**Force-feedback teleoperation pair with a worn master arm**

**Who and why**
- A remote-handling service company builds its own equipment. Its crews rehearse jobs for hazardous cells in an indoor bay.
- The operator wears an exoskeleton on the right arm. A working arm on a stand copies the movements and returns the forces.

**Performance**
- Ten powered movements a side: seven for the arm, three for thumb and finger.
- Payload 10 kg (100 N at the hand), at any reach up to 0.9 m from shoulder to grip.
- Ranges, both sides: shoulder 130° and 100°, upper-arm and forearm roll 160°, elbow 115°, wrist 120° and 70°.
- Speeds: shoulder 150°/s, elbow 200°/s, wrist 300°/s.
- The operator feels a 10 N touch.
- Nothing loose to snag along the working arm.

**Operator and safety**
- Height 1.60 to 1.90 m; 1,200 N on the standing place; 200 N on the handle.
- Torque on the operator is limited independently of the control: shoulder 120 N m, elbow 80, forearm roll 35, wrist 20.
- Stop buttons at both stands. Letting go, or clenching in fright, also stops the pair.
- After a stop or power loss both arms stay up and the load stays held.

**Site**
- The operator's station stands under a 2.5 m ceiling. Pair at most 500 kg.
- Working arm: four M16 floor studs, 400 x 140 mm; floor up to 3 mm out of level. Operator's station: no floor fixings.
- On hand: three-phase power; air at 6 bar; oil at 207 bar and 25 L/min in all, with a second outlet adjustable downward (SAE J1926-1 ports, 9/16-18 pressure, 3/4-16 return); a control cabinet with 24 V DC, 60 W for the pair.

**Volume and maker**
- Four pairs a year.
- The maker is a short-run machine builder with machining, sheet-metal, welding, coating and plastics printing. Outside suppliers cast, forge, mould, cut gears, heat-treat and make circuit boards.

The designer's answer:

## What 10 kg at full stretch asks

I set the links at 410 mm from shoulder to elbow, 290 to the wrist, 66 between the two wrist axes and 280 to the jaws: 1,046 mm in all. The payload then asks 100 N x 1.046 m = 105 N m at the shoulder.

The arm's own weight adds about 84 N m. I estimate 8 kg at 0.30 m, 4.6 at 0.55, 2.9 at 0.73 and 1.7 at 0.88. The shoulder must therefore hold about 190 N m. The elbow needs 87 and the wrist 39.

## Choosing muscles that can be felt through

| Choice | Alternative | Why it loses |
|---|---|---|
| Oil, direct drive | Motor and reducer | At the wrist, 39 N m through 50:1 needs a 0.8 N m motor. Its rotor, some 4 x 10⁻⁵ kg m², feels like 0.1 kg m² at the joint; the empty hand has about 0.07 |
| | Air at 6 bar | The shoulder needs 115 bar in the chamber chosen below, so air needs 19 times the volume |
| Single-vane actuator on arm joints | Cylinder and crank | At 75° from the middle a crank keeps 26% of its lever |
| | Two vanes | A 14 mm vane covers 35° of a 46 mm hub. Two vanes and two equal stops leave about 110° |
| Cylinder and crank on digits | Small vane actuator | A 64 mm drum doesn't fit a thumb. At the worst end of travel, 43° from the middle, the crank and its short link still keep 56% |

Torque per bar is chamber length x (bore² − hub²) / 80,000, in N m and mm.

| Working-arm axis | Static need at most, N m | Bore / hub x length | N m per bar | Bar needed | Peak at relief |
|---|---|---|---|---|---|
| Shoulder, both | 190 | 76 / 46 x 36 | 1.65 | 115 | 296 at 180 bar |
| Upper-arm roll | 87 | 76 / 46 x 22 | 1.01 | 86 | 181 at 180 |
| Elbow | 87 | 58 / 38 x 36 | 0.86 | 101 | 177 at 205 |
| Forearm roll | 40 | 76 / 46 x 22 | 1.01 | 40 | 101 at 100 |
| Wrist, both | 39 | 44 / 28 x 22 | 0.32 | 123 | 57 at 180 |

The forearm roll could use the wrist's size, but that shaft has no central bore and the harness must pass here.

**Bearings.** At 180 bar, oil on 36 x 61 mm pushes the shoulder's rotor sideways with 40 kN. The rear taper roller bearing lies nearer the chamber and takes 60% of it, 24 kN. That is much for so slim a bearing, so the supplier must confirm its static rating.

**Vane.** It is one piece with its shaft. At its root it sees 18 MPa x 15² / 2 over 14² / 6, about 62 MPa.

**Link.** The upper-arm plate is 14 mm thick. Bent flatwise at its line slot (76 x 14 mm left), it carries about 160 N m at 64 MPa.

**Feel.** Seal friction would hide a light touch, so each vane actuator drives its link or gear through a flange with six thin webs and strain gauges, outboard of the seals.

## Oil and wires through turning joints

Hoses across seven joints would snag. Each front plate is therefore a rotary union: oil passes from two galleries into the shaft and leaves at its end. Along the links it runs in steel tubes, which spares us deep drilling.

At most 89 cores pass a shaft. With 0.3 mm cores packed to 75%, the bundle is 0.3 x √(89 / 0.75) = 3.3 mm, or 4 with its sleeve, in a bore that narrows to 6. No 100-way plug passes that, so the bare end is drawn through and crimped afterwards. To change a length, its rear plug must be cut off.

## A hand that holds the load

The thumb's rated 10 N m at 40 mm gives 250 N between rubber pads. With friction of 0.5 on two faces that holds 250 N.

The same 250 N acts 134 mm from the thumb's first pivot. Over bushes 18 mm apart, that is 1.9 kN on each. The knuckle is therefore of tempered steel with a larger hub.

## Wearing the master

Some 20 kg is too much for a backpack, so the master hangs from an overhead beam. Its three shoulder axes cross just outside the operator's shoulder, which stays free.

The forearm passes through its own roll axis, so no vane shaft can sit there. The hand goes through a 92 mm sleeve in a crossed roller ring. A wrist-size actuator behind the elbow turns the sleeve by two gear pairs, 44/22 and 31/78, which is 1.26:1 in all. The price is play: 0.3 mm at each mesh gives about 0.7° at the cuff, which the actuator's potentiometer doesn't see.

The second oil outlet is set to 140 bar, and reliefs under each arm joint's servovalve cap its torque without the electronics:

- shoulder 104 N m
- elbow 66 N m
- forearm roll 28 N m
- wrist 16 N m

The master's own weight takes about half of the shoulder's share (estimate), so large forces come back scaled down.

## Standing without floor bolts

The operator stands on the stand's own 20 mm steel platform, which weighs about 150 kg. Strength doesn't ask for that thickness: 1,200 N in mid span gives 10 MPa on a strip 300 mm wide. The rest is ballast. A 225 kg stand resists 225 x 9.81 x 0.394 = 870 N m sideways, while 200 N at the highest shoulder setting asks 340. The master's 20 kg hang about 0.39 m off the middle, and take some 80 of the 870.

The mast slides 150 mm on bronze liners and is set by an M12 rod. The hanger slides 52 mm along the beam.

The mast alone serves operators from 1.72 m up. For those down to 1.60 m an oak step, 100 mm high and about 16 kg, covers the platform as far as the post's foot. Six M8 screws hold it down; above 1.78 m it comes off.

The pedestal can't do without the floor studs. Its 115 kg resist only about 180 N m over the corner bolts, less than the 296 N m that the shoulder's reliefs let through. Those bolts also level it, by up to 5 mm.

## Making four pairs a year

No casting tool pays at this volume. Most shapes come from plate, bar, tube and sheet, with inner corners that a cutter can reach. The vane seals are an exception: their square corners must fill those of the chamber, so they are moulded.

| Pieces | Material | Process |
|---|---|---|
| Stators | 7075-T6 | Milled, seal groove broached, hard anodised |
| End plates | 7075-T6 | Turned, drilled, hard anodised |
| Vane shafts | 42CrMo4 | Turned, milled, drilled, ground |
| Torque flanges | 42CrMo4 | Turned, slotted, broached |
| Vane seals | NBR | Compression moulded |
| Link plates, ears, yokes | 7075-T6, 6061-T6 | Milled, anodised |
| Digit cylinders; pistons | 7075-T6; stainless 303 | Milled and bored; turned |
| Cuff and drive gears; lay pinions | 7075-T6; 42CrMo4 | Turned, hobbed |
| Hollow covers, card racks | PA12 | Printed from powder |
| Pedestal, column, post, mast, beam | S235 | Sawn, laser-cut, welded, powder coated |
| Timbers, step | Oak | Sawn, planed, drilled |

Bearings, servovalves, check and relief inserts, potentiometers, filters and connectors are bought.

## Building and servicing

1. Each actuator is closed, shimmed and bench-tested alone. Its end plates bear at both nose and rim, so they are lapped to fit.
2. The stands are welded, coated and set up with their cards, and the step is screwed down.
3. Each arm is built outward, joint by joint. Tubes and harness go in before each link's covers close over them. Hands are built aside.
4. The rest of the harness follows, then flushing, bleeding and tuning.

On most joints, half of the ear's screws lie under the sensor cap's flange. The cap comes off while the joint stays on.

## When everything stops

Stop buttons, a card fault or the handle's three-position switch drop a safety relay with monitored reset. The cabinet may have none, so each pair brings its own, in a small bought enclosure beside the cabinet. A fused 24 V, 5 A unit on the three-phase power shares the enclosure and feeds relay and supply valves, which take under 2 A. One valve then blocks the inlet and another vents the feed. Pilot-operated checks trap the oil in every arm joint. The stretched load asks 123 bar at most, under the wrist's 180 bar reliefs.

## Check against the brief

| Target | Verdict |
|---|---|
| Ten movements a side | Met |
| 10 kg at 0.9 m | Met statically, on estimated masses: 100 N x 0.9 m + 84 = 174 of 200 N m rated at the shoulder, and 39 of 44 at the wrist. The 190 N m at 1.05 m are too near the rating to promise before the arm is weighed. Grip friction to be tested |
| Ranges | Met by the stops: 150/110, 180, 130, 180, 140/80°. Lines and covers at the ends to be tested |
| Speeds | Designed for 180, 240 and 360°/s; to be tested. All arm axes at once would ask 28 L/min at those speeds, more than the 25 on hand, and 23 at the brief's. The digits add about 1.6, and the servovalves' leakage has to be added from their data; if the sum passes 25, the oil supply needs an accumulator ahead of the shut-off valves |
| 10 N touch | To be tested |
| Nothing loose | Met across the joints down to the wrist, but missed beside the drums, where harness and leads still need clips; their places, clear of the links that turn past, have to be worked out. Missed beyond: four leads cross the first wrist axis and one the second, and two thin hoses and some thin leads cross the digits' pivots. An elastic sleeve must cover them from the wrist to the digits; whether it leaves the full ranges, and doesn't drown a 10 N touch by its pull on the gauges, is to be tested |
| Operators 1.60 to 1.90 m | Height met with the step. The mast's 150 mm serve 180 mm of stature, from 1.72 m up; the 120 mm below ask 120 x 150 / 180 = 100 mm, which is the step's height. Arm length stays open: the master's upper-arm link is fixed at 350 mm and its forearm at 265, while at 1.60 m an upper arm measures about 0.186 x 1,600 = 298 mm and a forearm 0.146 x 1,600 = 234 mm. Both links must become adjustable; how has to be worked out |
| 1,200 N on platform | Met: 10 MPa against a yield of 235 for S235; on the step 6 MPa against 30 for oak of grade D30, in 20 mm of oak over bearers 370 mm apart |
| 200 N on handle | Reliefs let the joints yield first at full stretch; structure to be tested |
| Torque limits | Met at the relief settings; how far the pressure rises above them at full flow is to be tested. A stuck relief would allow 44 N m at the wrist, so they are tested every month: with the pair stopped, each joint is pushed both ways until it yields, and its gauges read the torque |
| Stops | Met: buttons and switch drop the safety relay that comes with the pair |
| Arms stay up | Missed in long stops with the working elbow above the stands' 1.5 m, otherwise to be tested: the checks hold both arms, but they creep slowly on the trapped oil. For long stops, four bought telescopic stands with padded forks, 0.7 to 1.5 m high, come with each pair and are set under elbows and hands. Each bears 500 N; the shoulder's 190 N m ask 463 N under the elbow, at 0.41 m, even with nothing borne at the hand. The working elbow can stop as high as 1.85 m, beyond their reach: before a planned long stop the arm is lowered to them under power, but after a power loss it would creep down by up to 0.35 m until it lies on them. That isn't staying up, so taller stands have to be chosen for the working arm |
| Load stays held | Missed: the digits have no lock and go slack. Loads must be set down before a planned stop. For the others, the working hand's cylinders need a lock that closes when the oil pressure falls and can be opened by hand, to free a load or a caught finger; its size, and what its weight adds at the shoulder, have to be worked out |
| Ceiling 2.5 m | Met, 2.24 m at the top setting. Lowering the mast into its post takes 2.49 m, which leaves 10 mm |
| 500 kg | Met by estimate, 401 kg with the step, and 426 kg with the four telescopic stands and the relay's enclosure, at about 5 kg each |
| Floor and oil ports | Met: 17.5 mm holes at 400 x 140 mm for the M16 studs, 5 mm of levelling for the floor's 3, no fixings under the operator's station, and SAE J1926-1 ports 9/16-18 and 3/4-16 |
| 24 V, 60 W | Met: the cards take 2 x 0.9 A x 24 V = 43 W. With the supply valves it would be 2 x 1.6 A x 24 V = 77 W, so these and the safety relay that switches them have their own 24 V unit on the three-phase power, and the oil never returns without a reset |
| Four pairs a year | The processes chosen suit it; the shop's hours for four pairs have to be worked out |

The cuff, 86 mm inside its strap, must also be tried on large hands.

The model that follows has no clips beside the drums, no sleeve from the wrist to the digits, no lock in the working hand and no adjustable upper-arm and forearm links in the master yet, and can't be released without them. The relay's enclosure and the telescopic stands are bought complete and stand apart, so it doesn't show them.

design.py (build123d, millimetres) builds the pieces and their assembly, and ends with product, the parts list, where each made piece names the folder of its shop programs. Its other words: bodies: what moves as one, the first standing still; joins: how the copies of a body hold; joints: a tree, each at 0 in the pose drawn; stops: copies that meet at the end of a range; loops: pins that close a linkage; couples: gears, screws, belts and cables; cables: drawn only; order: each copy with the way it comes from, and how far; show: about six seconds of the product at work; stands: false if it is held, hung or bolted down; mounted: what a wall, door or bench holds; yearly: how many are made in a year; spec: the ratings, loads, sizes and flows of such a product; drives: what moves each axis; tools: tool points with their payload. Part 1 of 6:

FILE: design.py
"""Hydraulic teleoperation pair: a ten-axis working arm on a pedestal, and a ten-axis exoskeleton master under an overhead stand."""

import math
from contextlib import contextmanager
from dataclasses import dataclass, replace
from functools import cache, partial

from build123d import *


# ---------------------------------------------------------------- fits and screws

EDGE = 0.8  # bevel round the link plates
LEAD = 0.5  # lead-in of bores and spigots
PILOT_PLAY = 0.03
DOWEL_FIT = 0.02  # reamed this much under on the pressed side, over on the slip side
VANE_GAP = 0.08  # round vane and stop; their seals bridge it
HEX_TIGHT = 0.02  # of a shaft in its torque flange
DRILL_POINT, DRILL_REACH = 0.3, 10  # height of a drill's point, and its reach, in diameters

PITCH = {2.5: 0.45, 3: 0.5, 4: 0.7, 5: 0.8, 6: 1, 8: 1.25, 10: 1.5, 12: 1.75, 14.29: 1.411, 16: 2, 18: 1.5, 19.05: 1.588, 20: 1.5, 22: 1, 32: 1.5}
CORE = {2.5: 2.05, 3: 2.5, 4: 3.3, 5: 4.2, 6: 5, 8: 6.8, 10: 8.5, 12: 10.2, 14.29: 12.9, 16: 14, 18: 16.5, 19.05: 17.5, 20: 18.5, 22: 21, 32: 30.5}
CLEARANCE = {2.5: 2.9, 3: 3.4, 4: 4.5, 5: 5.5, 6: 6.6, 8: 9, 10: 11, 12: 13.5, 16: 17.5}
COUNTERBORE = {2.5: 5.2, 3: 6.2, 4: 7.8, 5: 9.5, 6: 11, 8: 14.5}
HEAD = {2.5: 4.5, 3: 5.5, 4: 7, 5: 8.5, 6: 10, 8: 13, 10: 16, 12: 18, 16: 24}
KEY = {2.5: 2, 3: 2.5, 4: 3, 5: 4, 6: 5, 8: 6, 10: 8, 12: 10, 16: 14}
LENGTHS = (4, 5, 6, 8, 10, 12, 16, 20, 25, 30, 35, 40, 45, 50, 55, 60, 65, 70, 100)

UP, DOWN, RIGHT, LEFT, BACK, FRONT = (0, 0, 1), (0, 0, -1), (1, 0, 0), (-1, 0, 0), (0, 1, 0), (0, -1, 0)


def polar(r, angle, z=0):
    return (r * math.cos(math.radians(angle)), r * math.sin(math.radians(angle)), z)


def facing(point, way):
    return Location(Plane(point, z_dir=way))


def seat(origin, x_dir, z_dir):
    return Location(Plane(origin, x_dir, z_dir))


def point(frame, p=(0, 0, 0)):
    return [round(v, 4) for v in (frame * Pos(p)).position]


def heading(frame, way=UP):
    return [round(v, 7) for v in (frame * Pos(way)).position - frame.position]


@dataclass(frozen=True)
class Screws:
    """A group of socket screws, grade 12.9, set with threadlocker. The spots lie on the joint face; way points to the heads, through a piece of that thickness."""

    spots: list
    way: tuple
    m: float
    through: float
    sunk: bool = True
    bite: float = 0  # length in the thread; 1.5 d if left out
    most: float = 99  # longest grip under a sunk head
    frame: Location = Location()

    @property
    def places(self):
        return [self.frame * facing(spot, self.way) for spot in self.spots]

    @property
    def engaged(self):
        return self.bite or 1.5 * self.m

    @property
    def length(self):
        grip = min(self.through - self.m, self.most) if self.sunk else self.through
        return max(n for n in LENGTHS if n <= grip + self.engaged + 1e-6)

    @property
    def grip(self):
        return self.length - self.engaged if self.sunk else self.through


@dataclass(frozen=True)
class Dowels:
    """Pins that are driven through a piece of that thickness, until half of each stands in the piece behind it."""

    spots: list
    way: tuple
    d: float
    through: float
    frame: Location = Location()

    length = property(lambda p: DOWEL_LENGTH[p.d])
    places = property(lambda p: [p.frame * facing(spot, p.way) for spot in p.spots])


DOWEL_LENGTH = {3: 8, 5: 10}


# ---------------------------------------------------------------- vane actuators

SPIGOT = 5  # the end plates enter the stator so far; nose and rim both bear, and are lapped to fit on the bench
HARNESS_BORE, NOSE_BORE_L = (8.5, 6), 57  # of the main shafts, from the tail and from the nose; only a harness's bare end passes it, and gets its plug afterwards
TAIL_D = 14
POT_D, POT_H = 30, 7
STOP_W, OVERRUN = 8, 1  # the stop's tongue between the two chambers; degrees from the end of a joint's range to the stop
VANE_W, VANE_ROOT = 14, 6.2  # the vane is one piece with its shaft
VANE_SEAL, VANE_SEAL_BEVEL, VANE_GROOVE, VANE_DEPTH = 2.4, 0.75, 3, 2
SHIM_T = 0.5  # behind each cone; chosen to centre the vane and to set the bearings
SHIELD_RING_T = 0.3
BEARING_T, CUP_T = 12, 9
SEAT_RELIEF = 0.6  # under a cone, in the floor of its seat
GALLERY_DEPTH, ROTARY_SEAL_W, GROOVE_ROOT = 2.5, 2, 0.4  # the grooves in the front plate, from which the oil enters the shaft
GALLERY_WALL = 1  # beside the pressure gallery, with the same pressure on both its sides
TRANSFER_X, EXPANDER_L, EXPANDER_WALL = 7.5, 3, 2.5  # half the pitch of the drillings from stator to front plate; the plugs of the cross drillings, and the least wall beside them
PAD_W = 34
PORT_R, PORT_D = 6.1, 3.8  # valve face ISO 10372-01: four ports on a 12.2 circle, P and T across the drum, A and B along it;
VALVE_BOLTS, VALVE_PIN = (26.2, 23.8), (7.1, 7.1, 2.5)  # four M4, 26.2 apart along P to T, and the locating pin's hole between P and A
VALVE_L, VALVE_BASE, VALVE_BODY, VALVE_CAN = 32, 8, (16, 17), (22, 30)  # a sub-miniature servovalve: its spool's body and its motor's can, each with its height
CHECK_INSERT, RELIEF_INSERT, PILOT_PLUG = (5, 10), (4, 13), 3  # in the lock manifold under each servovalve: diameter and length
FEED_D, VALVE_RING = 4.8, (5, 1, 0.75)  # the manifold's ports P and T; the O-rings under it: bore, cord, depth of the recess
POT_EAR = 18  # an ear that holds its potentiometer itself, under a cover
PLUG_W, PLUG_T, PLUG_H = 18, 8, 9  # a small joint's socket; its harness runs outside the shaft
CRIMP_WAYS, CRIMP_PITCH, CRIMP_HOUSING_W = 25, 1, 4.5  # a harness plug holds two crimp housings side by side, each with two rows of so many ways
CRIMP_NOSE, CRIMP_KEY, CRIMP_PLAY = ((CRIMP_WAYS + 1) * CRIMP_PITCH, 2 * CRIMP_HOUSING_W, 3.5), 1, 0.1  # what enters the socket: length, width, depth; its cut corner; play a side
CRIMP_HOOD, CRIMP_CLAMP = (CRIMP_NOSE[0] + 2, CRIMP_NOSE[1] + 2, 8), 3  # it gathers the cores, and clamps the sleeve in either end, or in a side so far from its low end
CRIMP_AT, CRIMP_SOCKET = (9, 9.5), (30, 32, 6)  # a main joint's two plugs: above its socket's screw, and to each side; that socket: height, length, thickness
SOCKET_PEG, SOCKET_RELIEF = (4.5, 2, 1.5), 0.5  # the peg that clocks it: above the screw, diameter of its hole, length; its back stands so far off the servovalve
CORD, CORD_GROOVE, CORD_DEPTH = 1.5, 2, 1.15  # O-rings
WINDOW_D, WINDOW_TURN = 10.5, 30  # where the harness enters a cap; its angle from the valve
BUSH_D, BUSH_LENGTHS = 12.5, (7, 10)  # it lines the window
NECK_THREAD, NECK_PITCH = 48, 1
COLLAR_D, COLLAR_T, COLLAR_NECK, COLLAR_END = 80, 12, 50, 48
CAP_D, CAP_RIM, LONG_CAP, SHORT_CAP = 60, 40, 48, 12
MASTER_CAP_D, WRIST_CAP_D = 42, 36
NECK_D, NECK_LENGTH, NECK_END, THICK_NECK = 84, 34, 70, 77


@dataclass(frozen=True)
class Locknut:
    """A slotted bearing nut with a locking insert, which its grub screw presses into the shaft's thread."""

    name: str
    d: float
    pitch: float
    outside: float
    height: float = 9

    relief = property(lambda n: (n.d / 2 - 0.8 * n.pitch, 2.5 if n.pitch > 1 else 2))  # radius and width of its thread's run-out


@dataclass(frozen=True)
class Fitting:
    """A banjo, a plug or a straight coupling; its line leaves so far above the seat. The seat has diameter d, and holds an O-ring of 1 mm round the stud."""

    name: str
    m: float
    d: float
    outlet: float
    height: float

    stud = property(lambda f: min(f.m, 6) - 0.5)
    straight = property(lambda f: f.outlet == f.height)
    tapped = property(lambda f: f.stud + 1.6 * PITCH[f.m])


BANJO_4, BANJO, BANJO_8 = Fitting("Banjo M4", 4, 7, 2.5, 7), Fitting("Banjo", 5, 8, 2.5, 7), Fitting("Banjo M8", 8, 11, 7.5, 13)
LONG_BANJO_5 = Fitting("Long banjo M5", 5, 8, 5.5, 11)
COUPLING_5, COUPLING_8 = Fitting("Coupling M5", 5, 8, 8, 8), Fitting("Coupling M8", 8, 11, 10, 10)
PORT_PLUGS = {m: Fitting(f"Port plug M{m}", m, m + 3, 0, 3) for m in (4, 8)}


@dataclass(frozen=True)
class Family:
    """What actuators of one shaft size share: bearings, seals, oil ways, torque flange, and the bolt face at both ends."""

    name: str
    journal: float
    tight: float  # of the bearing's rings, on the journal and in the seat
    bearing: tuple  # number, outside, relief between its rings
    land: float  # the shaft under the seals
    fillet: float  # from the land to the hub
    seal: float  # its width; it reaches out to the rim of the hub
    plates: tuple  # thickness of the rear and the front one
    gallery: float  # width
    lip: float  # the walls that back the rotary seals
    passage: float  # diameter of the oil's drillings
    face_ring: tuple  # where they pass from stator to front plate: bore, cord, depth of its recess
    expander: float  # diameter of the plugs in the front plate's rim; the cross drillings behind them are 0.5 less
    feeds: tuple  # of the slanted drillings from the two galleries into the shaft: angle round it, and diameter of the spot that they start in
    hexagon: float
    nuts: tuple  # each clamps its cone and shim to the land, the front one through the flange
    bores: tuple  # for the harness
    drillings: float  # radius on which the two lie in the shaft
    oil_x: float  # half the pitch of the lock manifold's line ports
    inlet: tuple  # banjo and coupling of the lock manifold
    nose: tuple  # and of the shaft's end
    tube: float
    pilot: float
    boss: float
    bolt_circle: float
    bolts: tuple  # angles
    m: float
    dowel: tuple  # diameter, angle
    flange: tuple  # diameter, thickness
    webs: tuple  # circle, length and width of the flange's six webs
    ear: float  # thickness of the plate that carries the actuator
    window: float  # of the cap, behind the mounting face
    lock: float  # height of the lock manifold
    lock_end: float  # from its middle to its line ports

    tail = property(lambda f: f.nuts[1].height + 0.5 + POT_H)
    tip = property(lambda f: 2.5 + f.nuts[0].height)  # the shaft's end, beyond the output face

    @property
    def grooves(self):
        """Start and width of seal groove, pressure gallery, seal groove and return gallery, from the front face."""
        widths, walls = (ROTARY_SEAL_W, self.gallery) * 2, (self.lip, GALLERY_WALL, GALLERY_WALL, self.lip)
        return [(round(BEARING_T + SEAT_RELIEF + sum(widths[:k]) + sum(walls[:k + 1]), 1), width) for k, width in enumerate(widths)]

    @property
    def galleries(self):
        return [start + width / 2 for start, width in self.grooves[1::2]]

    def spots(self, z=0, turn=0):
        return [polar(self.bolt_circle / 2, angle + turn, z) for angle in self.bolts]

    def pin(self, z=0, turn=0):
        return polar(self.bolt_circle / 2, self.dowel[1] + turn, z)


MAIN = Family("Main", 30, 0.02, (32906, 47, 41), 33, 1.5, 4, (17, 35), 3.6, 3.4, 3.4, (4, 1.5, 1.15), 5, ((90, 4.2), (0, 7)), 26, (Locknut("KMK5", 25, 1.5, 38), Locknut("KMK6", 30, 1.5, 45)), HARNESS_BORE, 7.5, 7.5,
              (BANJO_8, COUPLING_8), (LONG_BANJO_5, COUPLING_5), 5, 50, 4, 64, range(30, 360, 60), 6, (5, 180), (78, 10), (42, 5, 3), 14, 32.5, 14, 24)
SMALL = Family("Small", 20, 0.016, (32904, 37, 31), 23, 1, 3, (13, 31), 2.7, 3, 2.5, (3, 1, 0.75), 3, ((0, 3.8), (90, 6)), 17, (Locknut("KMK3", 17, 1, 28), Locknut("KMK4", 20, 1, 32)), (), 4, 6,
               (BANJO, COUPLING_5), (BANJO_4,), 4, 40, 3, 50, range(45, 360, 90), 4, (3, 270), (60, 7), (33, 4, 2), 10, 27, 11, VALVE_L / 2)


@dataclass(frozen=True)
class Size:
    """A single-vane actuator. Its mounting face is z = 0, its output looks along +z and its valve along +y."""

    name: str
    plates: str  # the size whose end plates it takes
    rotor: str  # the size whose shaft it takes
    family: Family
    outside: float
    bore: float
    hub: float
    chamber: float  # length
    ring: float  # bore of the spigots' O-rings
    ties: tuple  # thread, circle, count
    root: float  # radius in the corners of the stop
    way: float  # the gap between hub and stop, by which the oil reaches the vane
    pad: float  # valve face above the outside
    swing: float  # the joint's range; the stop fills the rest of the chamber
    tie_grip: tuple = (0, 99)  # the tie screws' length in the thread and under the head, where the plates are a longer size's
    union: bool = True  # the oil goes on through its shaft

    plate = property(lambda s: s.family.plates[0])
    spigot = property(lambda s: s.ring + 2 * CORD_DEPTH)
    middle = property(lambda s: s.plate + SPIGOT + s.chamber / 2)
    body = property(lambda s: sum(s.family.plates) + 2 * SPIGOT + s.chamber)
    length = property(lambda s: s.body + 1 + s.family.flange[1])
    pad_y = property(lambda s: s.outside / 2 + s.pad)
    port_y = property(lambda s: s.pad_y + s.family.lock / 2)
    valve = property(lambda s: Pos(0, s.pad_y, s.middle) * Rot(-90, 0, 0))
    transfer_r = property(lambda s: (s.spigot + s.outside) / 4)
    transfers = property(lambda s: [(k * TRANSFER_X, math.sqrt(s.transfer_r**2 - TRANSFER_X**2)) for k in (1, -1)])  # pressure and return
    cord_floor = property(lambda s: s.bore / 2 - VANE_GAP - VANE_DEPTH)  # of the groove in the vane's tip
    cord_end = property(lambda s: s.hub / 2 - 0.7)  # of those in its ends, under the shaft seals

    def torque(self, bar):
        return bar * self.chamber * (self.bore**2 - self.hub**2) / 80000

    def tie_screws(self, z):
        m, circle, count = self.ties
        return Screws([polar(circle / 2, 90 + (k + 0.5) * 360 / count, z) for k in range(count)], UP, m, self.body - self.plate, True, *self.tie_grip)

    def valve_screws(self):
        spots = [(j * VALVE_BOLTS[0] / 2, k * VALVE_BOLTS[1] / 2, 0) for j in (-1, 1) for k in (-1, 1)]
        return Screws(spots, UP, 4, self.family.lock + VALVE_BASE, sunk=False, bite=8, frame=self.valve)

    def run(self, turn, z, lower=0):
        """Where the harness lies along the drum, so far round from the valve."""
        return polar(self.outside / 2 + 8 - lower, 90 + turn, z)

    def valve_ports(self):
        """Pressure and return, in the rear end of the lock manifold."""
        return [facing((k * self.family.oil_x, self.port_y, self.middle - self.family.lock_end), DOWN) for k in (1, -1)]

    def socket(self, side):
        return self.valve * seat((-side * PAD_W / 2, 0, self.family.lock / 2), UP, (-side, 0, 0))

    def face_ports(self):
        """Pressure and return, in the face between stator and front plate."""
        return [Pos(x, y, self.body - self.family.plates[1]) for x, y in self.transfers]

    def cross_drillings(self):
        """From the front plate's rim, through the transfer drillings, to the two galleries: mouth and end. A drill that is wider than the gallery opens it with its point."""
        f, angles = self.family, [math.degrees(math.atan2(y, x)) for x, y in self.transfers]
        end, deepest = f.land / 2 + GALLERY_DEPTH + (0.3 if f.expander - 0.5 > f.gallery else -1), f.plates[1] - f.expander / 2 - EXPANDER_WALL
        return [(polar(self.outside / 2, a, self.body - min(z, deepest)), polar(end, a, self.body - z)) for a, z in zip(angles, f.galleries)]

    def nose_ports(self):
        return [Pos(0, k * self.family.drillings, self.length + self.family.tip) for k in (1, -1)]


LARGE = Size("Large", "Large", "Large", MAIN, 110, 76, 46, 36, 78, (6, 94, 8), 4.2, 4, 4, 150)
SHOULDER = replace(LARGE, name="Shoulder", plates="Shoulder", outside=124, ties=(6, 102, 8), way=6.5, pad=2, swing=110)
ROLL = replace(LARGE, name="Roll", rotor="Roll", chamber=22, swing=180, tie_grip=(8, 47))
MEDIUM = Size("Medium", "Medium", "Medium", MAIN, 84, 58, 38, 36, 59, (5, 72, 6), 4.2, 4, 4, 130)
FLEXION, ABDUCTION = replace(MEDIUM, name="Flexion", swing=150), replace(MEDIUM, name="Abduction", swing=110)
UPPER_ROLL, ELBOW = replace(MEDIUM, name="Upper roll", swing=180), replace(MEDIUM, name="Elbow", rotor="Elbow", chamber=22, tie_grip=(6.5, 48.5))
WRIST = Size("Small", "Small", "Small", SMALL, 64, 44, 28, 22, 45, (4, 54, 6), 3.2, 3, 5, 140)
DEVIATION = replace(WRIST, name="Deviation", swing=80)
SUPPLY_BAR = 207  # no rated torque asks more than 140; any three axes at full speed lose under 50 in tubes and galleries, with ISO VG 15 oil at 45 C


@dataclass(frozen=True)
class Joint:
    """An arm axis: z of "axis", which lies in the frame of the link before it. The next link's frame is "axis" turned by "angle"."""

    name: str
    size: Size
    axis: Location
    out: float  # the output face, along the axis
    clock: float  # where the valve points
    angle: float
    centre: float  # the middle of its range
    speed: float
    rated: float
    relief: float  # bar at which the lock manifold's reliefs open; they set the peak torque
    cap: str
    side: int = 1  # of the valve, away from the socket
    straight: tuple = (False, False)  # couplings in place of banjos, at the lock manifold and at the shaft's end
    window_turn: float = WINDOW_TURN

    travel = property(lambda j: (j.centre - j.size.swing / 2 - j.angle, j.centre + j.size.swing / 2 - j.angle))
    rotor = property(lambda j: j.clock - 90 - j.centre)  # the shaft's turn in the next link: in mid range the vane lies opposite the stop
    phase = property(lambda j: (j.rotor + 30) % 60 - 30)  # and that of the torque flange, on its hexagon
    rear = property(lambda j: j.out - j.size.length)
    mount = property(lambda j: j.axis * Pos(0, 0, j.rear) * Rot(0, 0, j.clock - 90))
    turn = property(lambda j: j.axis * Rot(0, 0, j.angle))
    cap_turn = property(lambda j: Rot(0, 0, j.side * j.window_turn - WINDOW_TURN))
    ear = property(lambda j: j.size.family.ear if j.cap else POT_EAR)
    window = property(lambda j: j.size.family.window if j.cap else POT_EAR + (11 if j.size.family.bores else 5))  # where its leads turn to the axis


PITCH_AXIS = Rot(90, 0, 0)  # a pitch axis after a roll axis: the ear stands at +y
YAW_AXIS = Rot(-90, 0, 0)


def roll_axis(length):
    return Rot(0, 90, 0) * Pos(0, 0, length)


# ---------------------------------------------------------------- working arm

PEDESTAL = Pos(572, 140, 0) * Rot(0, 0, -7)
SHOULDER_AT, SLANT = (-296, 0, 1532), 45
UPPER_ARM, FOREARM, WRIST_OFFSET = 410, 290, 66
DRUM_CLEAR = 57  # from a roll axis to the plate beside its drum
WRIST_HALF = WRIST.length / 2

A1 = Joint("arm shoulder flexion", LARGE, Pos(SHOULDER_AT) * Rot(0, -SLANT, 0), -133, 180, 43, 43, 180, 200, 180, "neck", -1, (False, True), 90)
A2 = Joint("arm shoulder abduction", SHOULDER, PITCH_AXIS, DRUM_CLEAR, 215, 195, 150, 180, 200, 180, "short", -1)
A3 = Joint("arm upper roll", ROLL, roll_axis(UPPER_ARM), -148, 60, 149, 149, 240, 120, 180, "short", -1, (True, True))
A4 = Joint("arm elbow", MEDIUM, PITCH_AXIS, DRUM_CLEAR, 270, 19, 30, 240, 120, 205, "long", -1)
A5 = Joint("arm forearm roll", ROLL, roll_axis(FOREARM), -88, 240, 29, 29, 360, 50, 100, "short", 1, (True, True))
A6 = Joint("arm wrist flexion", WRIST, PITCH_AXIS, WRIST_HALF, 238, 101, 90, 360, 44, 180, "blue", 1)
A7 = Joint("arm wrist deviation", DEVIATION, Pos(WRIST_OFFSET, 0, 0) * YAW_AXIS, 31, 90, 2, 0, 360, 44, 180, "blue", 1)

LINK_T, WRIST_T = 14, 10  # link plates
FOOT_W, FOOT_L, FOOT_IN, FOOT_ROWS, FOOT_PITCH = 84, 36, 42, (7, 29), 26  # of a drum's ear: two rows of three screws
YOKE_W, YOKE_H, YOKE_FOOT, YOKE_TAPER = 108, 64, 12, 13  # five facets lean in above its foot, by that angle
UPPER_W, UPPER_END, UPPER_DIVE = 96, 232, 112
COVER_D, COVER_W, COVER_END = 138, 88, 212
COVER_TOP = [(-69, 82), (-18, 93), (14, 93), (66, 86), (COVER_END, 86)]  # its facets: along the arm, height
COVER_PANEL, PANEL_T = (92, 188, 62, 4), 1  # from, to, width, depth
CHANNEL_W, CHANNEL_H = 20, 10  # for the lines, under the covers
ELBOW_BLOCK_W, ELBOW_BLOCK_H, ELBOW_R = 92, 28, 44
FORE_END, FORE_DIVE, ELBOW_COVER_T = 192, 68, 12
SHROUD_SPOTS, SHROUD_END, SHELL_WALL = ((-41.5, -70), (36, -110)), -44, 3  # the shroud fills the elbow link, over its valve and tubes
TAPPING_D, TAPPING_BOSS = 2.3, 9  # for tapping screws in printed covers
WRIST_R, WRIST_BASE_R, WRIST_PLATE_R = 32, 43, 31
WRIST_FOOT = (22, 17)  # of the wrist's ear: thickness and height
WRIST_CHEEK_T, WRIST_TONGUE = 8, (76, 18)  # the yoke's cheek; the cross ear's tongue: length and half width
WRIST_SOCKET, HAND_SOCKET = (16, 30, 7), (32, 42, 12)  # through connectors on cheek and tongue: width, length, height
PALM_X, PALM_Y, PALM_Z, PALM_WALL, PALM_COVER_T = (64, 152), (-58, 68), -28, 8, 4
CROSS_EYE, HAND_EYE, EYE_D = (36, 0), (76, -8), 4.5  # for the leads of the wrist's gauges
PALM_STEP, PALM_WAY = 122, (84, 43)  # the cover is thinner toward the fingers; where the lines enter
PALM_EYES, PALM_VENTS = ((100, -35), (139, -32), (100, 48)), ((86, 38), (128, 28), (143, 14))  # in the cover: counterbored and plain holes
PALM_POST = (126, 38)  # the corner that carries the fixed finger
JAW_L, JAW_T, JAW_W = 32, 2.5, 12  # the rubber pad at each digit's tip
FIXED_JAW, THUMB_JAW, FINGER_JAW = (280, 19, -80), (40, 8.5, 93), (122, 16, 93)  # the middle of its face, and the way it looks
GRIP_AT = (280, 4, -7)  # the middle of a 30 mm bar in the jaws

# ---------------------------------------------------------------- digit cylinders: the pivot is z, the barrel lies toward -x

LEVER, DIGIT_SPEED = 11, 300
BLOCK_END, BLOCK_TOP, BLOCK_BOTTOM, BLOCK_W, CHEEK_LOW = -70, 8, -23, 24, -7
FORK_W, FORK_END = 12, -17
CYLINDER_D, ROD_D, ROD_SEAL = 14, 10, (13, 3)  # areas 2 : 1; the rod's side stays on the supply, so it pushes and pulls alike
CYLINDER_FLOOR, CYLINDER_LEAD = -28, 2.2  # the piston seal's lead-in, at 30 degrees
PISTON_AT, PISTON_T, PISTON_TAIL = -30, 8, 7.5  # from the rod's pin; the tail meets the plug before the link can pass dead centre
PISTON_COLLAR = 13.5  # on the master, collar and tail end the stroke 1 degree beyond the finger's range
ROD_NOSE, LINK_SLOT = 4, 5
ROD_LINK, ROD_LINK_R, ROD_LINK_T, ROD_LINK_WAIST = 12, 3.5, 4.8, 5.2  # it joins the rod to the digit's crank
PIVOT_D, PIVOT_L, PIVOT_BUSH, ROD_PIN_D, ROD_PIN_L, CRANK_PIN_L = 6, 30, (8, 6), 4, 9, 10
PLUG_M, PLUG_L = 18, 9
DIGIT_T, DIGIT_HUB, DIGIT_ROOT, TONGUE_T, CRANK_R, CRANK_SLOT = 14, 6.2, 16, 11.8, 4.2, (-19, -4.4)
DIGIT_POT_D, DIGIT_POT_H = 14, 6
MICRO_VALVE_AT, MICRO_VALVE = -43.5, (35, 20, 6, 7)  # length, width, base, coil
MICRO_PORTS = (14, 3)  # pitch of work, return and pressure ports; height of the cross drillings
BLOCK_MOUNTS = ((-21.5, 1.5), (-64, 1.5))
MASTER_BAR = 140  # the pump unit feeds the master from its second, reduced outlet
KNUCKLE_T = 8
KNUCKLE_HUB, SET_SCREW = 9, (3, 6)  # the working thumb's first hub, which bears the moment of its grip; the screw that locks its pin
THUMB_PIVOT = 94  # from the thumb's first axis to its second


@dataclass(frozen=True)
class Digit:
    """A hand axis. "at" places its cylinder on the body that carries it; angle is the lever's, as posed."""

    name: str
    piece: str
    at: Location
    angle: float
    swing: tuple  # the lever's ends
    rated: float
    host_t: float  # the wall that it is screwed to
    bar: float = SUPPLY_BAR
    gauge: tuple = (DIGIT_ROOT + 3, 0, DIGIT_T / 2)
    piston: str = "Digit piston"

    def screws(self):
        return Screws([(x, y, -BLOCK_W / 2) for x, y in BLOCK_MOUNTS], DOWN, 4, self.host_t, frame=self.at)


def rod_pin(angle):
    """Where the rod's pin stands when the lever has that angle."""
    x, y, _ = polar(LEVER, angle - 90)
    return x - math.sqrt(ROD_LINK**2 - (LEVER + y) ** 2)


A8 = Digit("arm thumb sideways", "Thumb knuckle", seat((PALM_X[1], PALM_Y[0] + PALM_WALL + BLOCK_W / 2, 0), RIGHT, BACK), 0, (-38, 12), 6, PALM_WALL, gauge=(12, DIGIT_ROOT, DIGIT_T / 2))
A9 = Digit("arm thumb closing", "Thumb", seat((THUMB_PIVOT, 0, 0), RIGHT, FRONT), -22, (-35, 35), 10, KNUCKLE_T)
A10 = Digit("arm finger", "Moving finger", seat((PALM_X[1], 2, A7.out - BLOCK_W / 2), RIGHT, DOWN), 0, (-43, 7), 6, WRIST_T)

# ---------------------------------------------------------------- master

STAND = Pos(-385, 170, 0) * Rot(0, 0, 4.8)
MASTER_SHOULDER_AT = (-254, -200, 1583)  # the three axes cross just outside the operator's shoulder, which is left free
MASTER_UPPER, MASTER_FORE = 350, 265


@dataclass(frozen=True)
class Track:
    """A roll axis that the operator's arm passes through: a sleeve in a crossed roller ring, turned by gears."""

    name: str
    axis: Location
    angle: float
    centre: float  # the middle of its range
    swing: float
    speed: float
    rated: float

    travel = property(lambda t: (t.centre - t.swing / 2 - t.angle, t.centre + t.swing / 2 - t.angle))
    turn = property(lambda t: t.axis * Rot(0, 0, t.angle))


M1 = Joint("master shoulder flexion", FLEXION, Pos(MASTER_SHOULDER_AT) * Rot(0, 180 - SLANT, 0), -150, 90, -43, -61, 180, 100, 120, "black", -1)
M2 = Joint("master shoulder abduction", ABDUCTION, PITCH_AXIS, -68, 270, 44, 30, 180, 100, 120, "black", 1)
M3 = Joint("master upper roll", UPPER_ROLL, roll_axis(MASTER_UPPER), -183, 280, 146, 174, 240, 100, 120, "black", -1)
M4 = Joint("master elbow", ELBOW, PITCH_AXIS, -74, 0, 35, 25, 240, 60, 125, "", 1)  # from straight to 130 degrees of bend
M5 = Track("master forearm roll", roll_axis(MASTER_FORE), 12, 0, 180, 360, 25)
M6 = Joint("master wrist flexion", WRIST, PITCH_AXIS, -48, 270, 117, 107, 360, 15, 50, "black", -1, window_turn=60)  # 53 degrees back, 87 forward
M7 = Joint("master wrist deviation", DEVIATION, YAW_AXIS, -50, 30, -6, -10, 360, 15, 50, "", -1, window_turn=60)

BACK_PLATE_X, BACK_PLATE_END, WEB_T, LINK_HEEL = (-46, 44), 44, 8, M1.out - 22  # the shoulder link: across, beyond the second axis, its side web, and its corner
LINE_COVER = (130, 172, -132, 36, 4)  # over the web's service window: across, along, thickness
SHELL_Y, SHELL_BREAK, SHELL_END = 88, (-8, 120), -46  # it closes the link over valve and tubes
ROLL_FOOT = (76, 34, 11)  # of the upper roll's ear: width, length, thickness
CARRIER_T, STRUT_X, STRUT_TOP, STRUT_FOOT = 16, (22, 48), (42, 86), (-88, -44)  # the elbow's strut stands forward, so that the roll housing passes behind it
ELBOW_CAP = (46, 17, 2.5)  # the block over the elbow's potentiometer: width, height, wall

# The forearm roll, in the frame of its axis: x is outward, y down
MODULE, BACKLASH, GEAR_T, GEAR_HUB, GEAR_PLAY = 1.5, 0.15, 10, (16, 8), 1.2
RING_TEETH, LAY_TEETH, DRIVE_TEETH = 78, (31, 22), 44  # the lay shaft has a pinion in the cuff and one in the roll housing
ROLL_RATIO = RING_TEETH / LAY_TEETH[0] * LAY_TEETH[1] / DRIVE_TEETH
LAY_D, LAY_BUSH, GEAR_PIN = 8, (10, 9, 14, 1), (3, 16)  # the bush: outside, length, and its flange
LAY_X, DRIVE_X, DRIVE_Z = -M4.out - LINK_T / 2, 110, -MASTER_FORE - 63
LAY_ANGLE = math.degrees(math.acos(LAY_X / (MODULE * (RING_TEETH + LAY_TEETH[0]) / 2)))
DRIVE_ANGLE = -math.degrees(math.acos((DRIVE_X - LAY_X) / (MODULE * (LAY_TEETH[1] + DRIVE_TEETH) / 2)))
LAY_AT = Vector(polar(MODULE * (RING_TEETH + LAY_TEETH[0]) / 2, LAY_ANGLE))
DRIVE_AT = LAY_AT + Vector(polar(MODULE * (LAY_TEETH[1] + DRIVE_TEETH) / 2, DRIVE_ANGLE))
FORE_PINION = Joint("master forearm pinion", replace(WRIST, name="Forearm pinion", swing=ROLL_RATIO * M5.swing, union=False), M5.axis * Pos(DRIVE_AT), DRIVE_Z, 90, 0,
                    ROLL_RATIO * (M5.centre - M5.angle), 0, 0, 70, "", 1)
RING_BEARING, RING_SHOULDERS, RING_PLAY = (110, 126, 8), (113, 122), 0.04  # crossed roller ring RA11008: bore, outside, width; its shoulders
CUFF_Z, CUFF_FLOOR, CUFF_R, RETAINER_T, CUFF_COVER_T = -219, 14, 71, 10, 2  # the fixed band
CUFF_BORE, SLEEVE_D, SLEEVE_END, RIM_T = 92, 118, -143, 14  # the turning band; the hand passes its bore
GEAR_Z = CUFF_Z + CUFF_FLOOR + GEAR_PLAY
BEARING_Z = CUFF_Z + CUFF_FLOOR + GEAR_T + 2
CUFF_FRONT, BEARING_END = BEARING_Z + 2, BEARING_Z + RING_BEARING[2]  # the bearing centres the retainer on the housing
CLAMP_X, CLAMP_Y, CLAMP_Z = (14, 60), (78, 114), (-164, -84)  # the bright block under the cuff
BAR_X, BAR_Z, BAR_T = 34, (-124, 14), 14
LINE_CLAMP = (12, 30, 10, 8, 98)  # behind the cuff: thickness, height, length and place
BOX_BASE = [(-44, -21), (-172, -21), (-172, 60), (-134, 105), (-102, 105), (-44, 66)]  # the roll housing behind the elbow: on its plate and round the valve,
BOX_FACE = [(-44, -4), (-170, -4), (-170, 46), (-130, 76), (-104, 76), (-44, 48)]  # and at its face
BOX_SIDE, BOX_H, BOX_WALL = 54, 76, 2.5  # it is straight so far, and then leans in
BOX_VENTS = ((-128, 64, 7), (-124, 42, 3), (-100, 48, 3), (-96, 30, 3))  # in its face: place and diameter

GIMBAL_W, GIMBAL_TOP, GIMBAL_COVER_T = 48, 24, 6
HANDLE_AT, HANDLE_D, HANDLE_L, HANDLE_FOOT = 96, 28, 70, (50, 62)
SWITCH = (42, 32, 12, 8, 13)  # the enabling switch, under the middle and ring fingers: place, length, width, depth, height
THUMB_BASE, THUMB_RISE, THUMB_REACH, THUMB_SIDE = (32, -48), 27, 62, 22  # the operator's thumb: its root, its angle with the lever at 0, the bracket on it, and its plane
THIMBLE_AT, THIMBLE_OUT, THIMBLE_D, THIMBLE_L, THIMBLE_FLOOR = 34, 9, 28, 32, 8
KNUCKLE_END = (-46, -22)  # the bracket stands there, above the thumb
RING_AT, RING_Z, RING_BORE, RING_T = (4, -50), -16, 22, 10  # the index finger's ring: on its lever, and in the hand
HAND_COVER_H, HAND_COVER_WALL, HAND_BLOCK_H = 37, 2.5, 9  # the upright block stands so much prouder
GRIP_OUT = M7.out - BLOCK_W / 2
SIDEWAYS = (-25, 25)  # what a finger or thumb does in comfort

M8 = Digit("master thumb closing", "Master knuckle", seat((*THUMB_BASE, GRIP_OUT), polar(1, 90 - THUMB_RISE), DOWN), 5, (-42, 26), 5, WRIST_T, MASTER_BAR, (2, DIGIT_ROOT + 4, DIGIT_T / 2), "Master thumb piston")
M9 = Digit("master thumb sideways", "Master thumb lever", seat((-THIMBLE_AT, THUMB_REACH + KNUCKLE_T + BLOCK_W / 2, GRIP_OUT - THUMB_SIDE), DOWN, BACK), 0, SIDEWAYS, 5, KNUCKLE_T, MASTER_BAR,
           (4, -DIGIT_ROOT - 4, DIGIT_T / 2), "Master finger piston")
M10 = Digit("master finger", "Master finger lever", seat((102, -28, GRIP_OUT), FRONT, DOWN), 0, SIDEWAYS, 5, WRIST_T, MASTER_BAR, (5, -DIGIT_ROOT - 4, DIGIT_T / 2), "Master finger piston")

# ---------------------------------------------------------------- pedestal, column and shoulder bracket

BASE_W, BASE_D, BASE_T, JACK_IN, JACK_M, JACK_TRAVEL = 484, 390, 20, (22, 34), 12, 5  # the corner bolts set the pedestal level
ANCHOR_M, ANCHOR_PITCH = 16, (400, 140)  # holes under the side boxes, for the floor's studs
PED_W, PED_D, PED_WALL, PED_R, PED_TOP = 300, 250, 8, 20, 546
FLANGE_W, FLANGE_D, FLANGE_T, FLANGE_IN = 334, 290, 15, 19
COLUMN_FOOT = PED_TOP + 2 * FLANGE_T
COLUMN_W, COLUMN_WALL, COLUMN_TOP = 150, 6, 1120
CROWN_W, CROWN_T = 170, 15
WAY_D, WIDE_WAY_D, GROMMET_BORE = 24, 30, 20  # holes that the hoses and the harness pass
SIDE_BOX_D, SIDE_BOX_Z, SHEET_T = 92, (42, 544), 1.5
FOAM_T, FOAM_W, FOAM_H, SKIN_T, SKIN_R = 25, 136, (112, 40), 1.5, 34  # a cushion between each two seams; the top ones are short
PAD_HALF = COLUMN_W / 2 + FOAM_T + SKIN_T
PAD_SEAMS = (0, 150, 294, 434, 540)
SEAM_DEPTH, SEAM_W = 4, 14
CHEEK_T = 12
CHEEK_TIP = [(-178, 1350, 4), (-221, 1307, 4)]  # of both cheeks, under the first drum
CHEEK = [(90, COLUMN_TOP, 3), (90, 1176, 6), (4, 1262, 6), (-30, 1262, 6), (-60, 1232, 8), *CHEEK_TIP, (-166, 1252, 30), (-100, COLUMN_TOP, 3)]
REAR_CHEEK = [(85, COLUMN_TOP, 3), (85, 1342, 8), (-48, 1342, 8), (-48, 1232, 10), (-60, 1232), *CHEEK_TIP, (-180, 1266, 20), (-184, 1210, 10), (-164, COLUMN_TOP, 4)]
CHEEK_WINDOW = [(-170, 1204), (-132, 1204), (-118, 1136), (-155, 1136)]  # in the rear cheek's web
SHIELD = [(-82, 1146, 4), (78, 1146, 4), (78, 1178, 6), (0, 1254, 8), (-26, 1254, 8), (-82, 1198, 8)]
SHIELD_T, CHEEK_EYE = 3, (75, 1332)  # the hole in the rear cheek's corner
ARM_SOCKET, EARTH_BOLTS = (-17, 1322, 20, 26, 10), [(-13, 1281), (-13, 1259)]  # on the rear cheek: place, width, height, depth
SADDLE_T, SADDLE_Z, SADDLE_TIP, SADDLE_WINDOW = 20, (-330, -137), 96, (-241, -175, 36)  # the first valve hangs through the window

# ---------------------------------------------------------------- master's stand

PLATFORM_W, PLATFORM_D, PLATFORM_T, PLATFORM_R = 870, 1120, 20, 100
TIMBER_W, TIMBER_H, TIMBER_L, TIMBER_X = 88, 60, 1020, 350
DECK = TIMBER_H + PLATFORM_T
STEP_H, STEP_T, STEP_Y = 100, 20, (-PLATFORM_D / 2, 190)  # for operators of 1.60 to 1.78 m; it ends before the post's foot
STEP_BEARER, STEP_XS = (60, -520, 180), (-370, 0, 370)  # width, from and to; places
POST_Y, POST_W, POST_WALL, POST_TOP = 405, 120, 4, 1640  # the mast slides in it
MAST_W, MAST_WALL, MAST_FOOT, MAST_TRAVEL = 110, 6, 1290, (-50, 100)  # for operators of 1.72 to 1.90 m; shorter ones stand on a step
KEY_X, KEY_W, KEY_T, KEY_Z, MAST_SLOT_W = -22, 14, 6, (1595, 1986), 22  # the strip on the post that stands in the mast's slot, and ends its travel
MAST_SLOT = (KEY_Z[0] - MAST_TRAVEL[1], KEY_Z[1] - MAST_TRAVEL[0])
LINER_W, LINER_L, LINER_T = 84, 240, 0.8  # they leave the mast 0.2 a side
STUD_AT, STUD_M, STUD_TOP, LUG_Z, LUG_T, LUG_W = (-73, 25), 12, 1950, (1600, 1740), 20, 36  # the height rod turns in the post's lug, and is screwed through the mast's
POST_FOOT_W, POST_FOOT_Y, POST_FOOT_T = 210, (200, 556), 12
BEAM_L, BEAM_Y, BEAM_H, BEAM_WALL, BEAM_Z = 772, (20, 180), 100, 6, 2037
BEAM_MIDDLE = sum(BEAM_Y) / 2
BEAM_SLOTS, BEAM_SLOT_W, BEAM_CAP_T = ((-378, -160), (160, 346)), 22, 5  # for a right and a left master
JIB_W = 100
HANGER_X, HANGER_TILT, HANGER_W, HANGER_D, HANGER_WALL, HANGER_L = -283, 22.5, 90, 50, 3, 330
HANGER_TOP, HANGER_BOLTS, HANGER_WAY_X = (-88, 76, 90, 8), (-74, 62), 12  # its head: from, to, depth, thickness; the two clamp bolts; the lines' hole
SLOT_NUT, SLOT_NUT_PLAY = (30, 44, 8), 0.3  # length, width and thickness of its head; its tenon runs in the slot
HANGER_TRAVEL = tuple(end - HANGER_X - bolt - k * SLOT_NUT[0] / 2 for end, bolt, k in zip(BEAM_SLOTS[0], HANGER_BOLTS, (-1, 1)))  # to suit the operator's shoulders
MOUNT_AT, MOUNT_W, MOUNT_T, MOUNT_BOLT = (-387, 40, 1768), 144, 15, 59
HANGER_PLATE_W, HANGER_PLATE_T = 152, 10
HANGER_Y = MOUNT_AT[1] + MOUNT_T + HANGER_PLATE_T + HANGER_D / 2
MOUNT_WAY, MOUNT_WAY_D = (10, 19), 18  # for the lines
MOUNT_NOTCH = (10, 12, 16)  # middle, width, depth
MOUNT_REACH = MOUNT_AT[1] - MASTER_SHOULDER_AT[1]
DAMPER_AT, DAMPER_D, DAMPER_L, DAMPER_NECK = (46, -49), 48, 78, (20, 24)
DAMPER_M, DAMPER_STUD = 16, 16  # its stud passes the ear, and is tapped for a banjo

# ---------------------------------------------------------------- oil supply and electronics

MANIFOLD_X, MANIFOLD_D, MANIFOLD_H = (-32, 54), 56, 80
FILTER_Z, FILTER_D, FILTER_L, INLET_Z = 42, 66, 146, 62
PRESSURE_PORT, RETURN_PORT = 14.29, 19.05  # SAE O-ring ports 9/16-18 and 3/4-16
PORT_SEATS = {PRESSURE_PORT: (15.7, 12), RETURN_PORT: (20.6, 15)}  # SAE J1926-1: mouth and angle of the O-ring's seat,
SEAT_DEPTH, PORT_DEPTH = 2.5, 14.5  # its depth, and the thread's
INLET_Y, RETURN_Y = -11, 10
SHUT_OFF_X, SENSOR_Y, SENSOR_L = 26, -5, 20  # the shut-off valve lies between inlet and filter, the pressure switch on the feed
FEED_M, FEED_FITTING_L, DUMP_NOSE = 10, 18, (8, 30)  # a cartridge valve's nose seals in its bore, between its two ports
OUTRIGGER_T, NIPPLE_L = 10, 50
ARM_SUPPLY = Pos(-300, 160, BASE_T + OUTRIGGER_T)
MASTER_SUPPLY = Pos(-224, 528, DECK)
CARD_W, CARD_L, CARD_T, CARD_PITCH, CARDS = 60, 76, 1.6, 16, 5
RACK_W, RACK_D, RACK_FLOOR, RACK_WALL, KEEPER_T = 96, 68, 5, 6, 2
CARD_PLUG, JUNCTION = (19, 68, 22, 8, 9), (84, 8, 16)  # middle, length, width, height; the block on a rack's side
RACK_Z, SOCKET_Z, SOCKET_M = 420, 300, 32
ESTOP_Z, POST_ESTOP_Z, ESTOP_M, ESTOP_BODY = 1180, 1000, 22, 34  # stop buttons


# ================================================================ features


def outline(corners):
    """A polygon of corners (x, y) or (x, y, radius)."""
    points, runs = [Vector(c[0], c[1]) for c in corners], []
    for k, corner in enumerate(corners):
        here = points[k]
        back, on = (points[k - 1] - here).normalized(), (points[(k + 1) % len(points)] - here).normalized()
        r, half = corner[2] if len(corner) > 2 else 0, math.radians(back.get_angle(on)) / 2
        runs.append((here + back * (r / math.tan(half)), here + (back + on).normalized() * (r / math.sin(half) - r), here + on * (r / math.tan(half))) if r else (here,))
    with BuildSketch() as sketch:
        with BuildLine():
            for before, run in zip(runs[-1:] + runs, runs):
                if (before[-1] - run[0]).length > 1e-6:
                    Line(before[-1], run[0])
                if len(run) == 3:
                    ThreePointArc(*run)
        make_face()
    return sketch.sketch


def oblong(x0, x1, y0, y1, r=0):
    return [(x0, y0, r), (x1, y0, r), (x1, y1, r), (x0, y1, r)]


def lathe(corners):
    """A half section, ready to revolve about z. A corner is (radius, z), (radius, z, chamfer) or (radius, z, 0, fillet)."""
    points = []
    for k, corner in enumerate(corners):
        here = Vector(*corner[:2])
        sides = (corners[k - 1], corners[(k + 1) % len(corners)])
        points += [tuple(here + (Vector(*side[:2]) - here).normalized() * corner[2]) for side in sides] if len(corner) > 2 and corner[2] else [(*corner[:2], *corner[3:])]
    return Plane.XZ * outline(points)


@cache
def turned(*corners):
    with BuildPart() as part:
        revolve(lathe(corners), Axis.Z)
    return part.part


def cut(places, *corners):
    with Locations(*places):
        add(turned(*corners), mode=Mode.SUBTRACT)


def drilled(places, d, depth, point=False):
    """Plain holes, down from each place."""
    cut(places, (0, 0), (d / 2, 0), (d / 2, -depth), (0, -depth - DRILL_POINT * d * point))


def aimed(mouth, end):
    """The place of a drilling that runs from one point toward another."""
    return facing(mouth, Vector(mouth) - Vector(end))


def drilled_to(mouth, end, d):
    drilled([aimed(mouth, end) * Pos(0, 0, d)], d, math.dist(mouth, end) + d, point=True)


def bored(places, d, depth):
    """Through bores with a lead-in at both ends."""
    r = d / 2
    cut(places, (0, 0), (r + LEAD, 0), (r, -LEAD), (r, LEAD - depth), (r + LEAD, -depth), (0, -depth))


def threaded(places, m, depth, core=None):
    """Blind tapped holes; the core hole goes two pitches deeper, or as deep as given."""
    r, core = CORE[m] / 2, core or depth + 2 * PITCH[m]
    cut(places, (0, 0), (m / 2, 0), (m / 2, -depth), (r, -depth), (r, -core), (0, -core - DRILL_POINT * CORE[m]))


def tapped(screws, through=0):
    """The threads of a group of screws: blind, or through a wall of that thickness."""
    if through:
        drilled(screws.places, screws.m, through)
    else:
        threaded(screws.places, screws.m, screws.length - screws.grip + 1.6 * PITCH[screws.m])


def cleared(screws):
    """The clearance holes of a group of screws, counterbored if the heads are sunk."""
    r, top = CLEARANCE[screws.m] / 2, screws.through
    head = ((r, screws.grip), (COUNTERBORE[screws.m] / 2, screws.grip), (COUNTERBORE[screws.m] / 2, top + 1), (0, top + 1)) if screws.sunk else ((r, top), (0, top))
    cut(screws.places, (0, 0), (r, 0), *head)


def dowelled(pins, through=False):
    """The reamed holes of a group of dowels: a slip fit through the outer piece, or a press fit in the inner one."""
    if through:
        drilled([at * Pos(0, 0, pins.through) for at in pins.places], pins.d + DOWEL_FIT, pins.through)
    else:
        drilled(pins.places, pins.d - DOWEL_FIT, pins.length / 2 + 1.5, point=True)


def plate(plane, corners, thickness, bevel=EDGE):
    """The first feature of a link plate: its outline, raised from the plane and bevelled on both faces."""
    extrude(plane * outline(corners), thickness, dir=plane.z_dir)
    if bevel:
        chamfer([e for f in faces().filter_by(plane) for e in f.edges()], bevel)


def boss(plane, corners, thickness, mode=Mode.ADD):
    extrude(plane * outline(corners), thickness, dir=plane.z_dir, mode=mode)


def pocket(plane, corners, depth):
    boss(plane, corners, depth, Mode.SUBTRACT)


def round_pocket(plane, d, depth):
    with BuildSketch(plane) as sketch:
        Circle(d / 2)
    extrude(sketch.sketch, depth, dir=plane.z_dir, mode=Mode.SUBTRACT)


def level(z):
    return Plane.XY.offset(z)


def upright(y):
    """The plane of x and z at that y; it looks toward -y."""
    return Plane.XZ.offset(-y)


def flange_screws(joint, thickness):
    """The screws that hold a link to the torque flange of a joint, in the link's frame."""
    family = joint.size.family
    return Screws(family.spots(joint.out, joint.phase), UP, family.m, thickness, most=7)

def flange_holes(joint, screws):
    """Pilot bore, counterbored holes and dowel hole for a torque flange."""
    family, d = joint.size.family, joint.size.family.dowel[0]
    bored([Pos(0, 0, joint.out + screws.through)], family.pilot, screws.through)
    cleared(screws)
    blind = screws.through > LINK_T
    drilled([facing(family.pin(joint.out, joint.phase), DOWN)], d + DOWEL_FIT, DOWEL_LENGTH[d] - 2 if blind else screws.through, blind)


def ear_screws(joint):
    """Under a cap every other mounting screw is sunk in the ear, so that the joint stays on while its cap is off."""
    family = joint.size.family
    return Screws(family.spots()[::2 if joint.cap else 1], DOWN, family.m, joint.ear, frame=joint.mount * joint.cap_turn)


def ear_holes(joint, way=False):
    """Pilot bore, screw holes and dowel hole for an actuator's mounting face; way: a hole for its harness."""
    family, at, r = joint.size.family, joint.mount, joint.size.family.pilot / 2
    if joint.cap:
        bored([at], family.pilot, family.ear)
        drilled([at * joint.cap_turn * Pos(spot) for spot in family.spots()[1::2]], CLEARANCE[family.m], family.ear)
    else:
        round_pocket(Plane(at).offset(-POT_EAR), POT_D + 0.05, POT_EAR)
        cut([at], (0, 0), (r + LEAD, 0), (r, -LEAD), (r, POT_H - family.tail), (0, POT_H - family.tail))
    cleared(ear_screws(joint))
    drilled([at * Pos(family.pin())], family.dowel[0] + DOWEL_FIT, joint.ear if joint.cap else DOWEL_LENGTH[family.dowel[0]] - 2, not joint.cap)
    if way:
        bored([at * Pos(joint.size.run(joint.side * joint.window_turn, 0))], WINDOW_D, family.ear)


def toothed(teeth, first, z):
    """A disc with involute teeth, the first centred at that angle."""
    pitch = MODULE * teeth / 2
    base, root, tip = pitch * math.cos(math.radians(20)), pitch - 1.25 * MODULE, pitch + MODULE
    involute = lambda r: math.degrees(math.sqrt(max(r / base, 1) ** 2 - 1) - math.acos(min(base / r, 1)))
    half = lambda r: 90 / teeth - math.degrees(BACKLASH / 2 / pitch) + involute(pitch) - involute(r)
    with BuildSketch(level(z)) as wheel:
        with BuildLine():
            for middle in (first + 360 * k / teeth for k in range(teeth)):
                for side in (-1, 1):
                    ThreePointArc(*(polar(r, middle + side * half(r)) for r in (root, pitch, tip)))
                Line(polar(tip, middle - half(tip)), polar(tip, middle + half(tip)))
                Line(polar(root, middle + half(root)), polar(root, middle + 360 / teeth - half(root)))
        make_face()
    extrude(wheel.sketch, GEAR_T, dir=UP)


def round_boss(plane, d, height):
    with BuildSketch(plane) as sketch:
        Circle(d / 2)
    extrude(sketch.sketch, height, dir=plane.z_dir)


def inset(corners, by):
    """A polygon with each side moved so far inward, and its radii to suit."""
    points = [Vector(*corner[:2]) for corner in corners]
    turn = math.copysign(1, sum(a.cross(b).Z for a, b in zip(points, points[1:] + points[:1])))
    moved = []
    for k, here in enumerate(points):
        a, b = (Vector(0, 0, turn).cross(side.normalized()) for side in (here - points[k - 1], points[(k + 1) % len(points)] - here))
        p, convex = here + (a + b) * (by / (1 + a.dot(b))), math.copysign(1, turn * a.cross(b).Z)
        moved.append((p.X, p.Y, *(max(r - convex * by, 0.5) for r in corners[k][2:])))
    return moved


def rounded(corners, r):
    return [(x, y, r) for x, y in corners]


PIECES, MAKERS = {}, {}
AL7075, AL6061, ALLOY, MILD = "aluminium 7075-T6", "aluminium 6061-T6", "alloy steel 42CrMo4", "mild steel S235"
BLACK, RED, BLUE, BRONZE = "#1d1c21 anodised aluminium", "#d01a22 anodised aluminium", "#14265a anodised aluminium", "#a08a58 anodised aluminium"
WHITE, BRIGHT = "#e9ebee paint", "aluminium"


def made(material, finish, also={}, **words):
    """Lists a made piece under its function's name; also: the same shape in other finishes."""

    def listed(function):
        folder = function.__name__.removeprefix("make_")
        for name, look in {folder.replace("_", " ").capitalize(): finish, **also}.items():
            PIECES[name], MAKERS[name] = dict(folder=folder, material=material, finish=look, **words), function
        return function

    return listed


def bought(name, function, sold_as, finish, grams=0, **words):
    PIECES[name], MAKERS[name] = dict(bought=sold_as, finish=finish, **({"grams": grams} if grams else {}), **words), function


def thread(male, d, pitch, z0, z1):
    return {"male": male, "d": d, "pitch": pitch, "from": [0, 0, z0], "to": [0, 0, z1]}


def port_thread(at, m, depth):
    return {"male": False, "d": m, "pitch": PITCH[m], "from": list(at.position), "to": list((at * Pos(0, 0, -depth)).position)}


# ================================================================ vane actuators


def disc(r):
    """A circle that starts and ends on the valve's side."""
    with Locations(Rot(0, 0, 90)):
        Circle(r)


def stop_groove(s):
    return oblong(-CORD_GROOVE / 2, CORD_GROOVE / 2, 0, s.hub / 2 + CORD_DEPTH)


def stop_outline(s):
    """The stop's two faces lie along the vane's flanks at the ends of its swing."""
    half = s.swing / 2 + OVERRUN
    apex = VANE_W / 2 / math.sin(math.radians(half))
    x, y, _ = polar(s.bore, half - 90)
    return [(0, apex), (x, apex + y), (2 * s.bore, 2 * s.bore), (-2 * s.bore, 2 * s.bore), (-x, apex + y)]


def stator(s, grooved=True):
    z, height, way = s.plate, s.chamber + 2 * SPIGOT, s.hub / 2 + s.way
    with BuildPart() as part:
        with BuildSketch(level(z)) as outside:
            Circle(s.outside / 2)
            Rectangle(PAD_W, s.pad_y, align=(Align.CENTER, Align.MIN))
            fillet([v for v in outside.vertices() if abs(abs(v.X) - PAD_W / 2) < 1e-6 and v.Y < s.pad_y - 1], s.root)
        extrude(amount=height)
        with BuildSketch(level(z)) as chamber:
            disc(s.bore / 2)
            add(outline(stop_outline(s)), mode=Mode.SUBTRACT)
            fillet([v for v in chamber.vertices() if abs(v.X) > 1], s.root)
            disc(way)
            Rectangle(STOP_W, s.bore, align=(Align.CENTER, Align.MIN), mode=Mode.SUBTRACT)
            fillet([v for v in chamber.vertices() if abs(abs(v.X) - STOP_W / 2) < 1e-6 and v.Y > 1], s.root)
            Circle(s.hub / 2 + VANE_GAP)
        extrude(amount=height, mode=Mode.SUBTRACT)
        if grooved:
            pocket(level(z), stop_groove(s), height)
        r = s.spigot / 2
        cut([facing((0, 0, z), DOWN), Pos(0, 0, z + height)], (0, 0), (r + LEAD, 0), (r, -LEAD), (r, -SPIGOT), (0, -SPIGOT))
        drilled(s.tie_screws(z + height).places, CLEARANCE[s.ties[0]], height)
        tapped(s.valve_screws())
        beside_stop = math.sqrt((way - s.root) ** 2 - (STOP_W / 2 + s.root) ** 2)
        for k in (-1, 1):  # A and B, to the two chambers
            ends = (0, s.pad_y, s.middle + k * PORT_R), (k * PORT_R, beside_stop + 0.75 * s.root, s.middle + k * PORT_R)
            drilled_to(*ends, max(s.family.passage, math.ceil(math.dist(*ends) + 1.5) / DRILL_REACH))
        for x, y in s.transfers if s.union else []:  # P and T, on to the front plate
            drilled_to((math.copysign(PORT_R, x), s.pad_y, s.middle), (x, y - 1, s.middle), PORT_D)
            drilled_to((x, y, z + height), (x, y, s.middle), s.family.passage)
    return part.part


def chamber_side(s, t, grooves=()):
    """An end plate's half section from its rim, over the spigot, the seal pocket and any grooves in the bore, to the floor of the bearing seat."""
    f, r = s.family, s.spigot / 2 - PILOT_PLAY / 2
    groove, top, land, floor = t + 1.3, t + SPIGOT, f.land / 2 + 0.05, f.land / 2 + GALLERY_DEPTH
    root = lambda width: (0, GROOVE_ROOT) * (width == ROTARY_SEAL_W)
    bore = [corner for start, width in reversed(grooves) for corner in ((land, start + width), (floor, start + width, *root(width)), (floor, start, *root(width)), (land, start))]
    return [(s.outside / 2, t, LEAD), (r, t), (r, groove), (s.ring / 2, groove), (s.ring / 2, groove + CORD_GROOVE), (r, groove + CORD_GROOVE), (r, top, LEAD),
            (s.hub / 2, top, 0.3), (s.hub / 2, top - f.seal), (land, top - f.seal), *bore, (land, BEARING_T + SEAT_RELIEF),
            (f.bearing[2] / 2, BEARING_T + SEAT_RELIEF), (f.bearing[2] / 2, BEARING_T), ((f.bearing[1] - f.tight) / 2, BEARING_T)]


def rear_plate(s):
    f = s.family
    pilot = f.pilot / 2 - PILOT_PLAY / 2
    with BuildPart() as part:
        revolve(lathe([((f.bearing[1] - f.tight) / 2, -f.boss, 0.3), (pilot, -f.boss, 0.3), (pilot, 0), (s.outside / 2, 0, LEAD), *chamber_side(s, s.plate)]), Axis.Z)
        tapped(s.tie_screws(s.plate))
        threaded([facing(spot, DOWN) for spot in f.spots()], f.m, 2 * f.m - 0.5 * (f is SMALL))
        drilled([facing(f.pin(), DOWN)], f.dowel[0] - DOWEL_FIT, DOWEL_LENGTH[f.dowel[0]] / 2 + 0.5, point=True)
    return part.part


def turned_over(s):
    """From an actuator's frame to that of its front plate, and back."""
    return Pos(0, 0, s.body) * Rot(0, 180, 0)
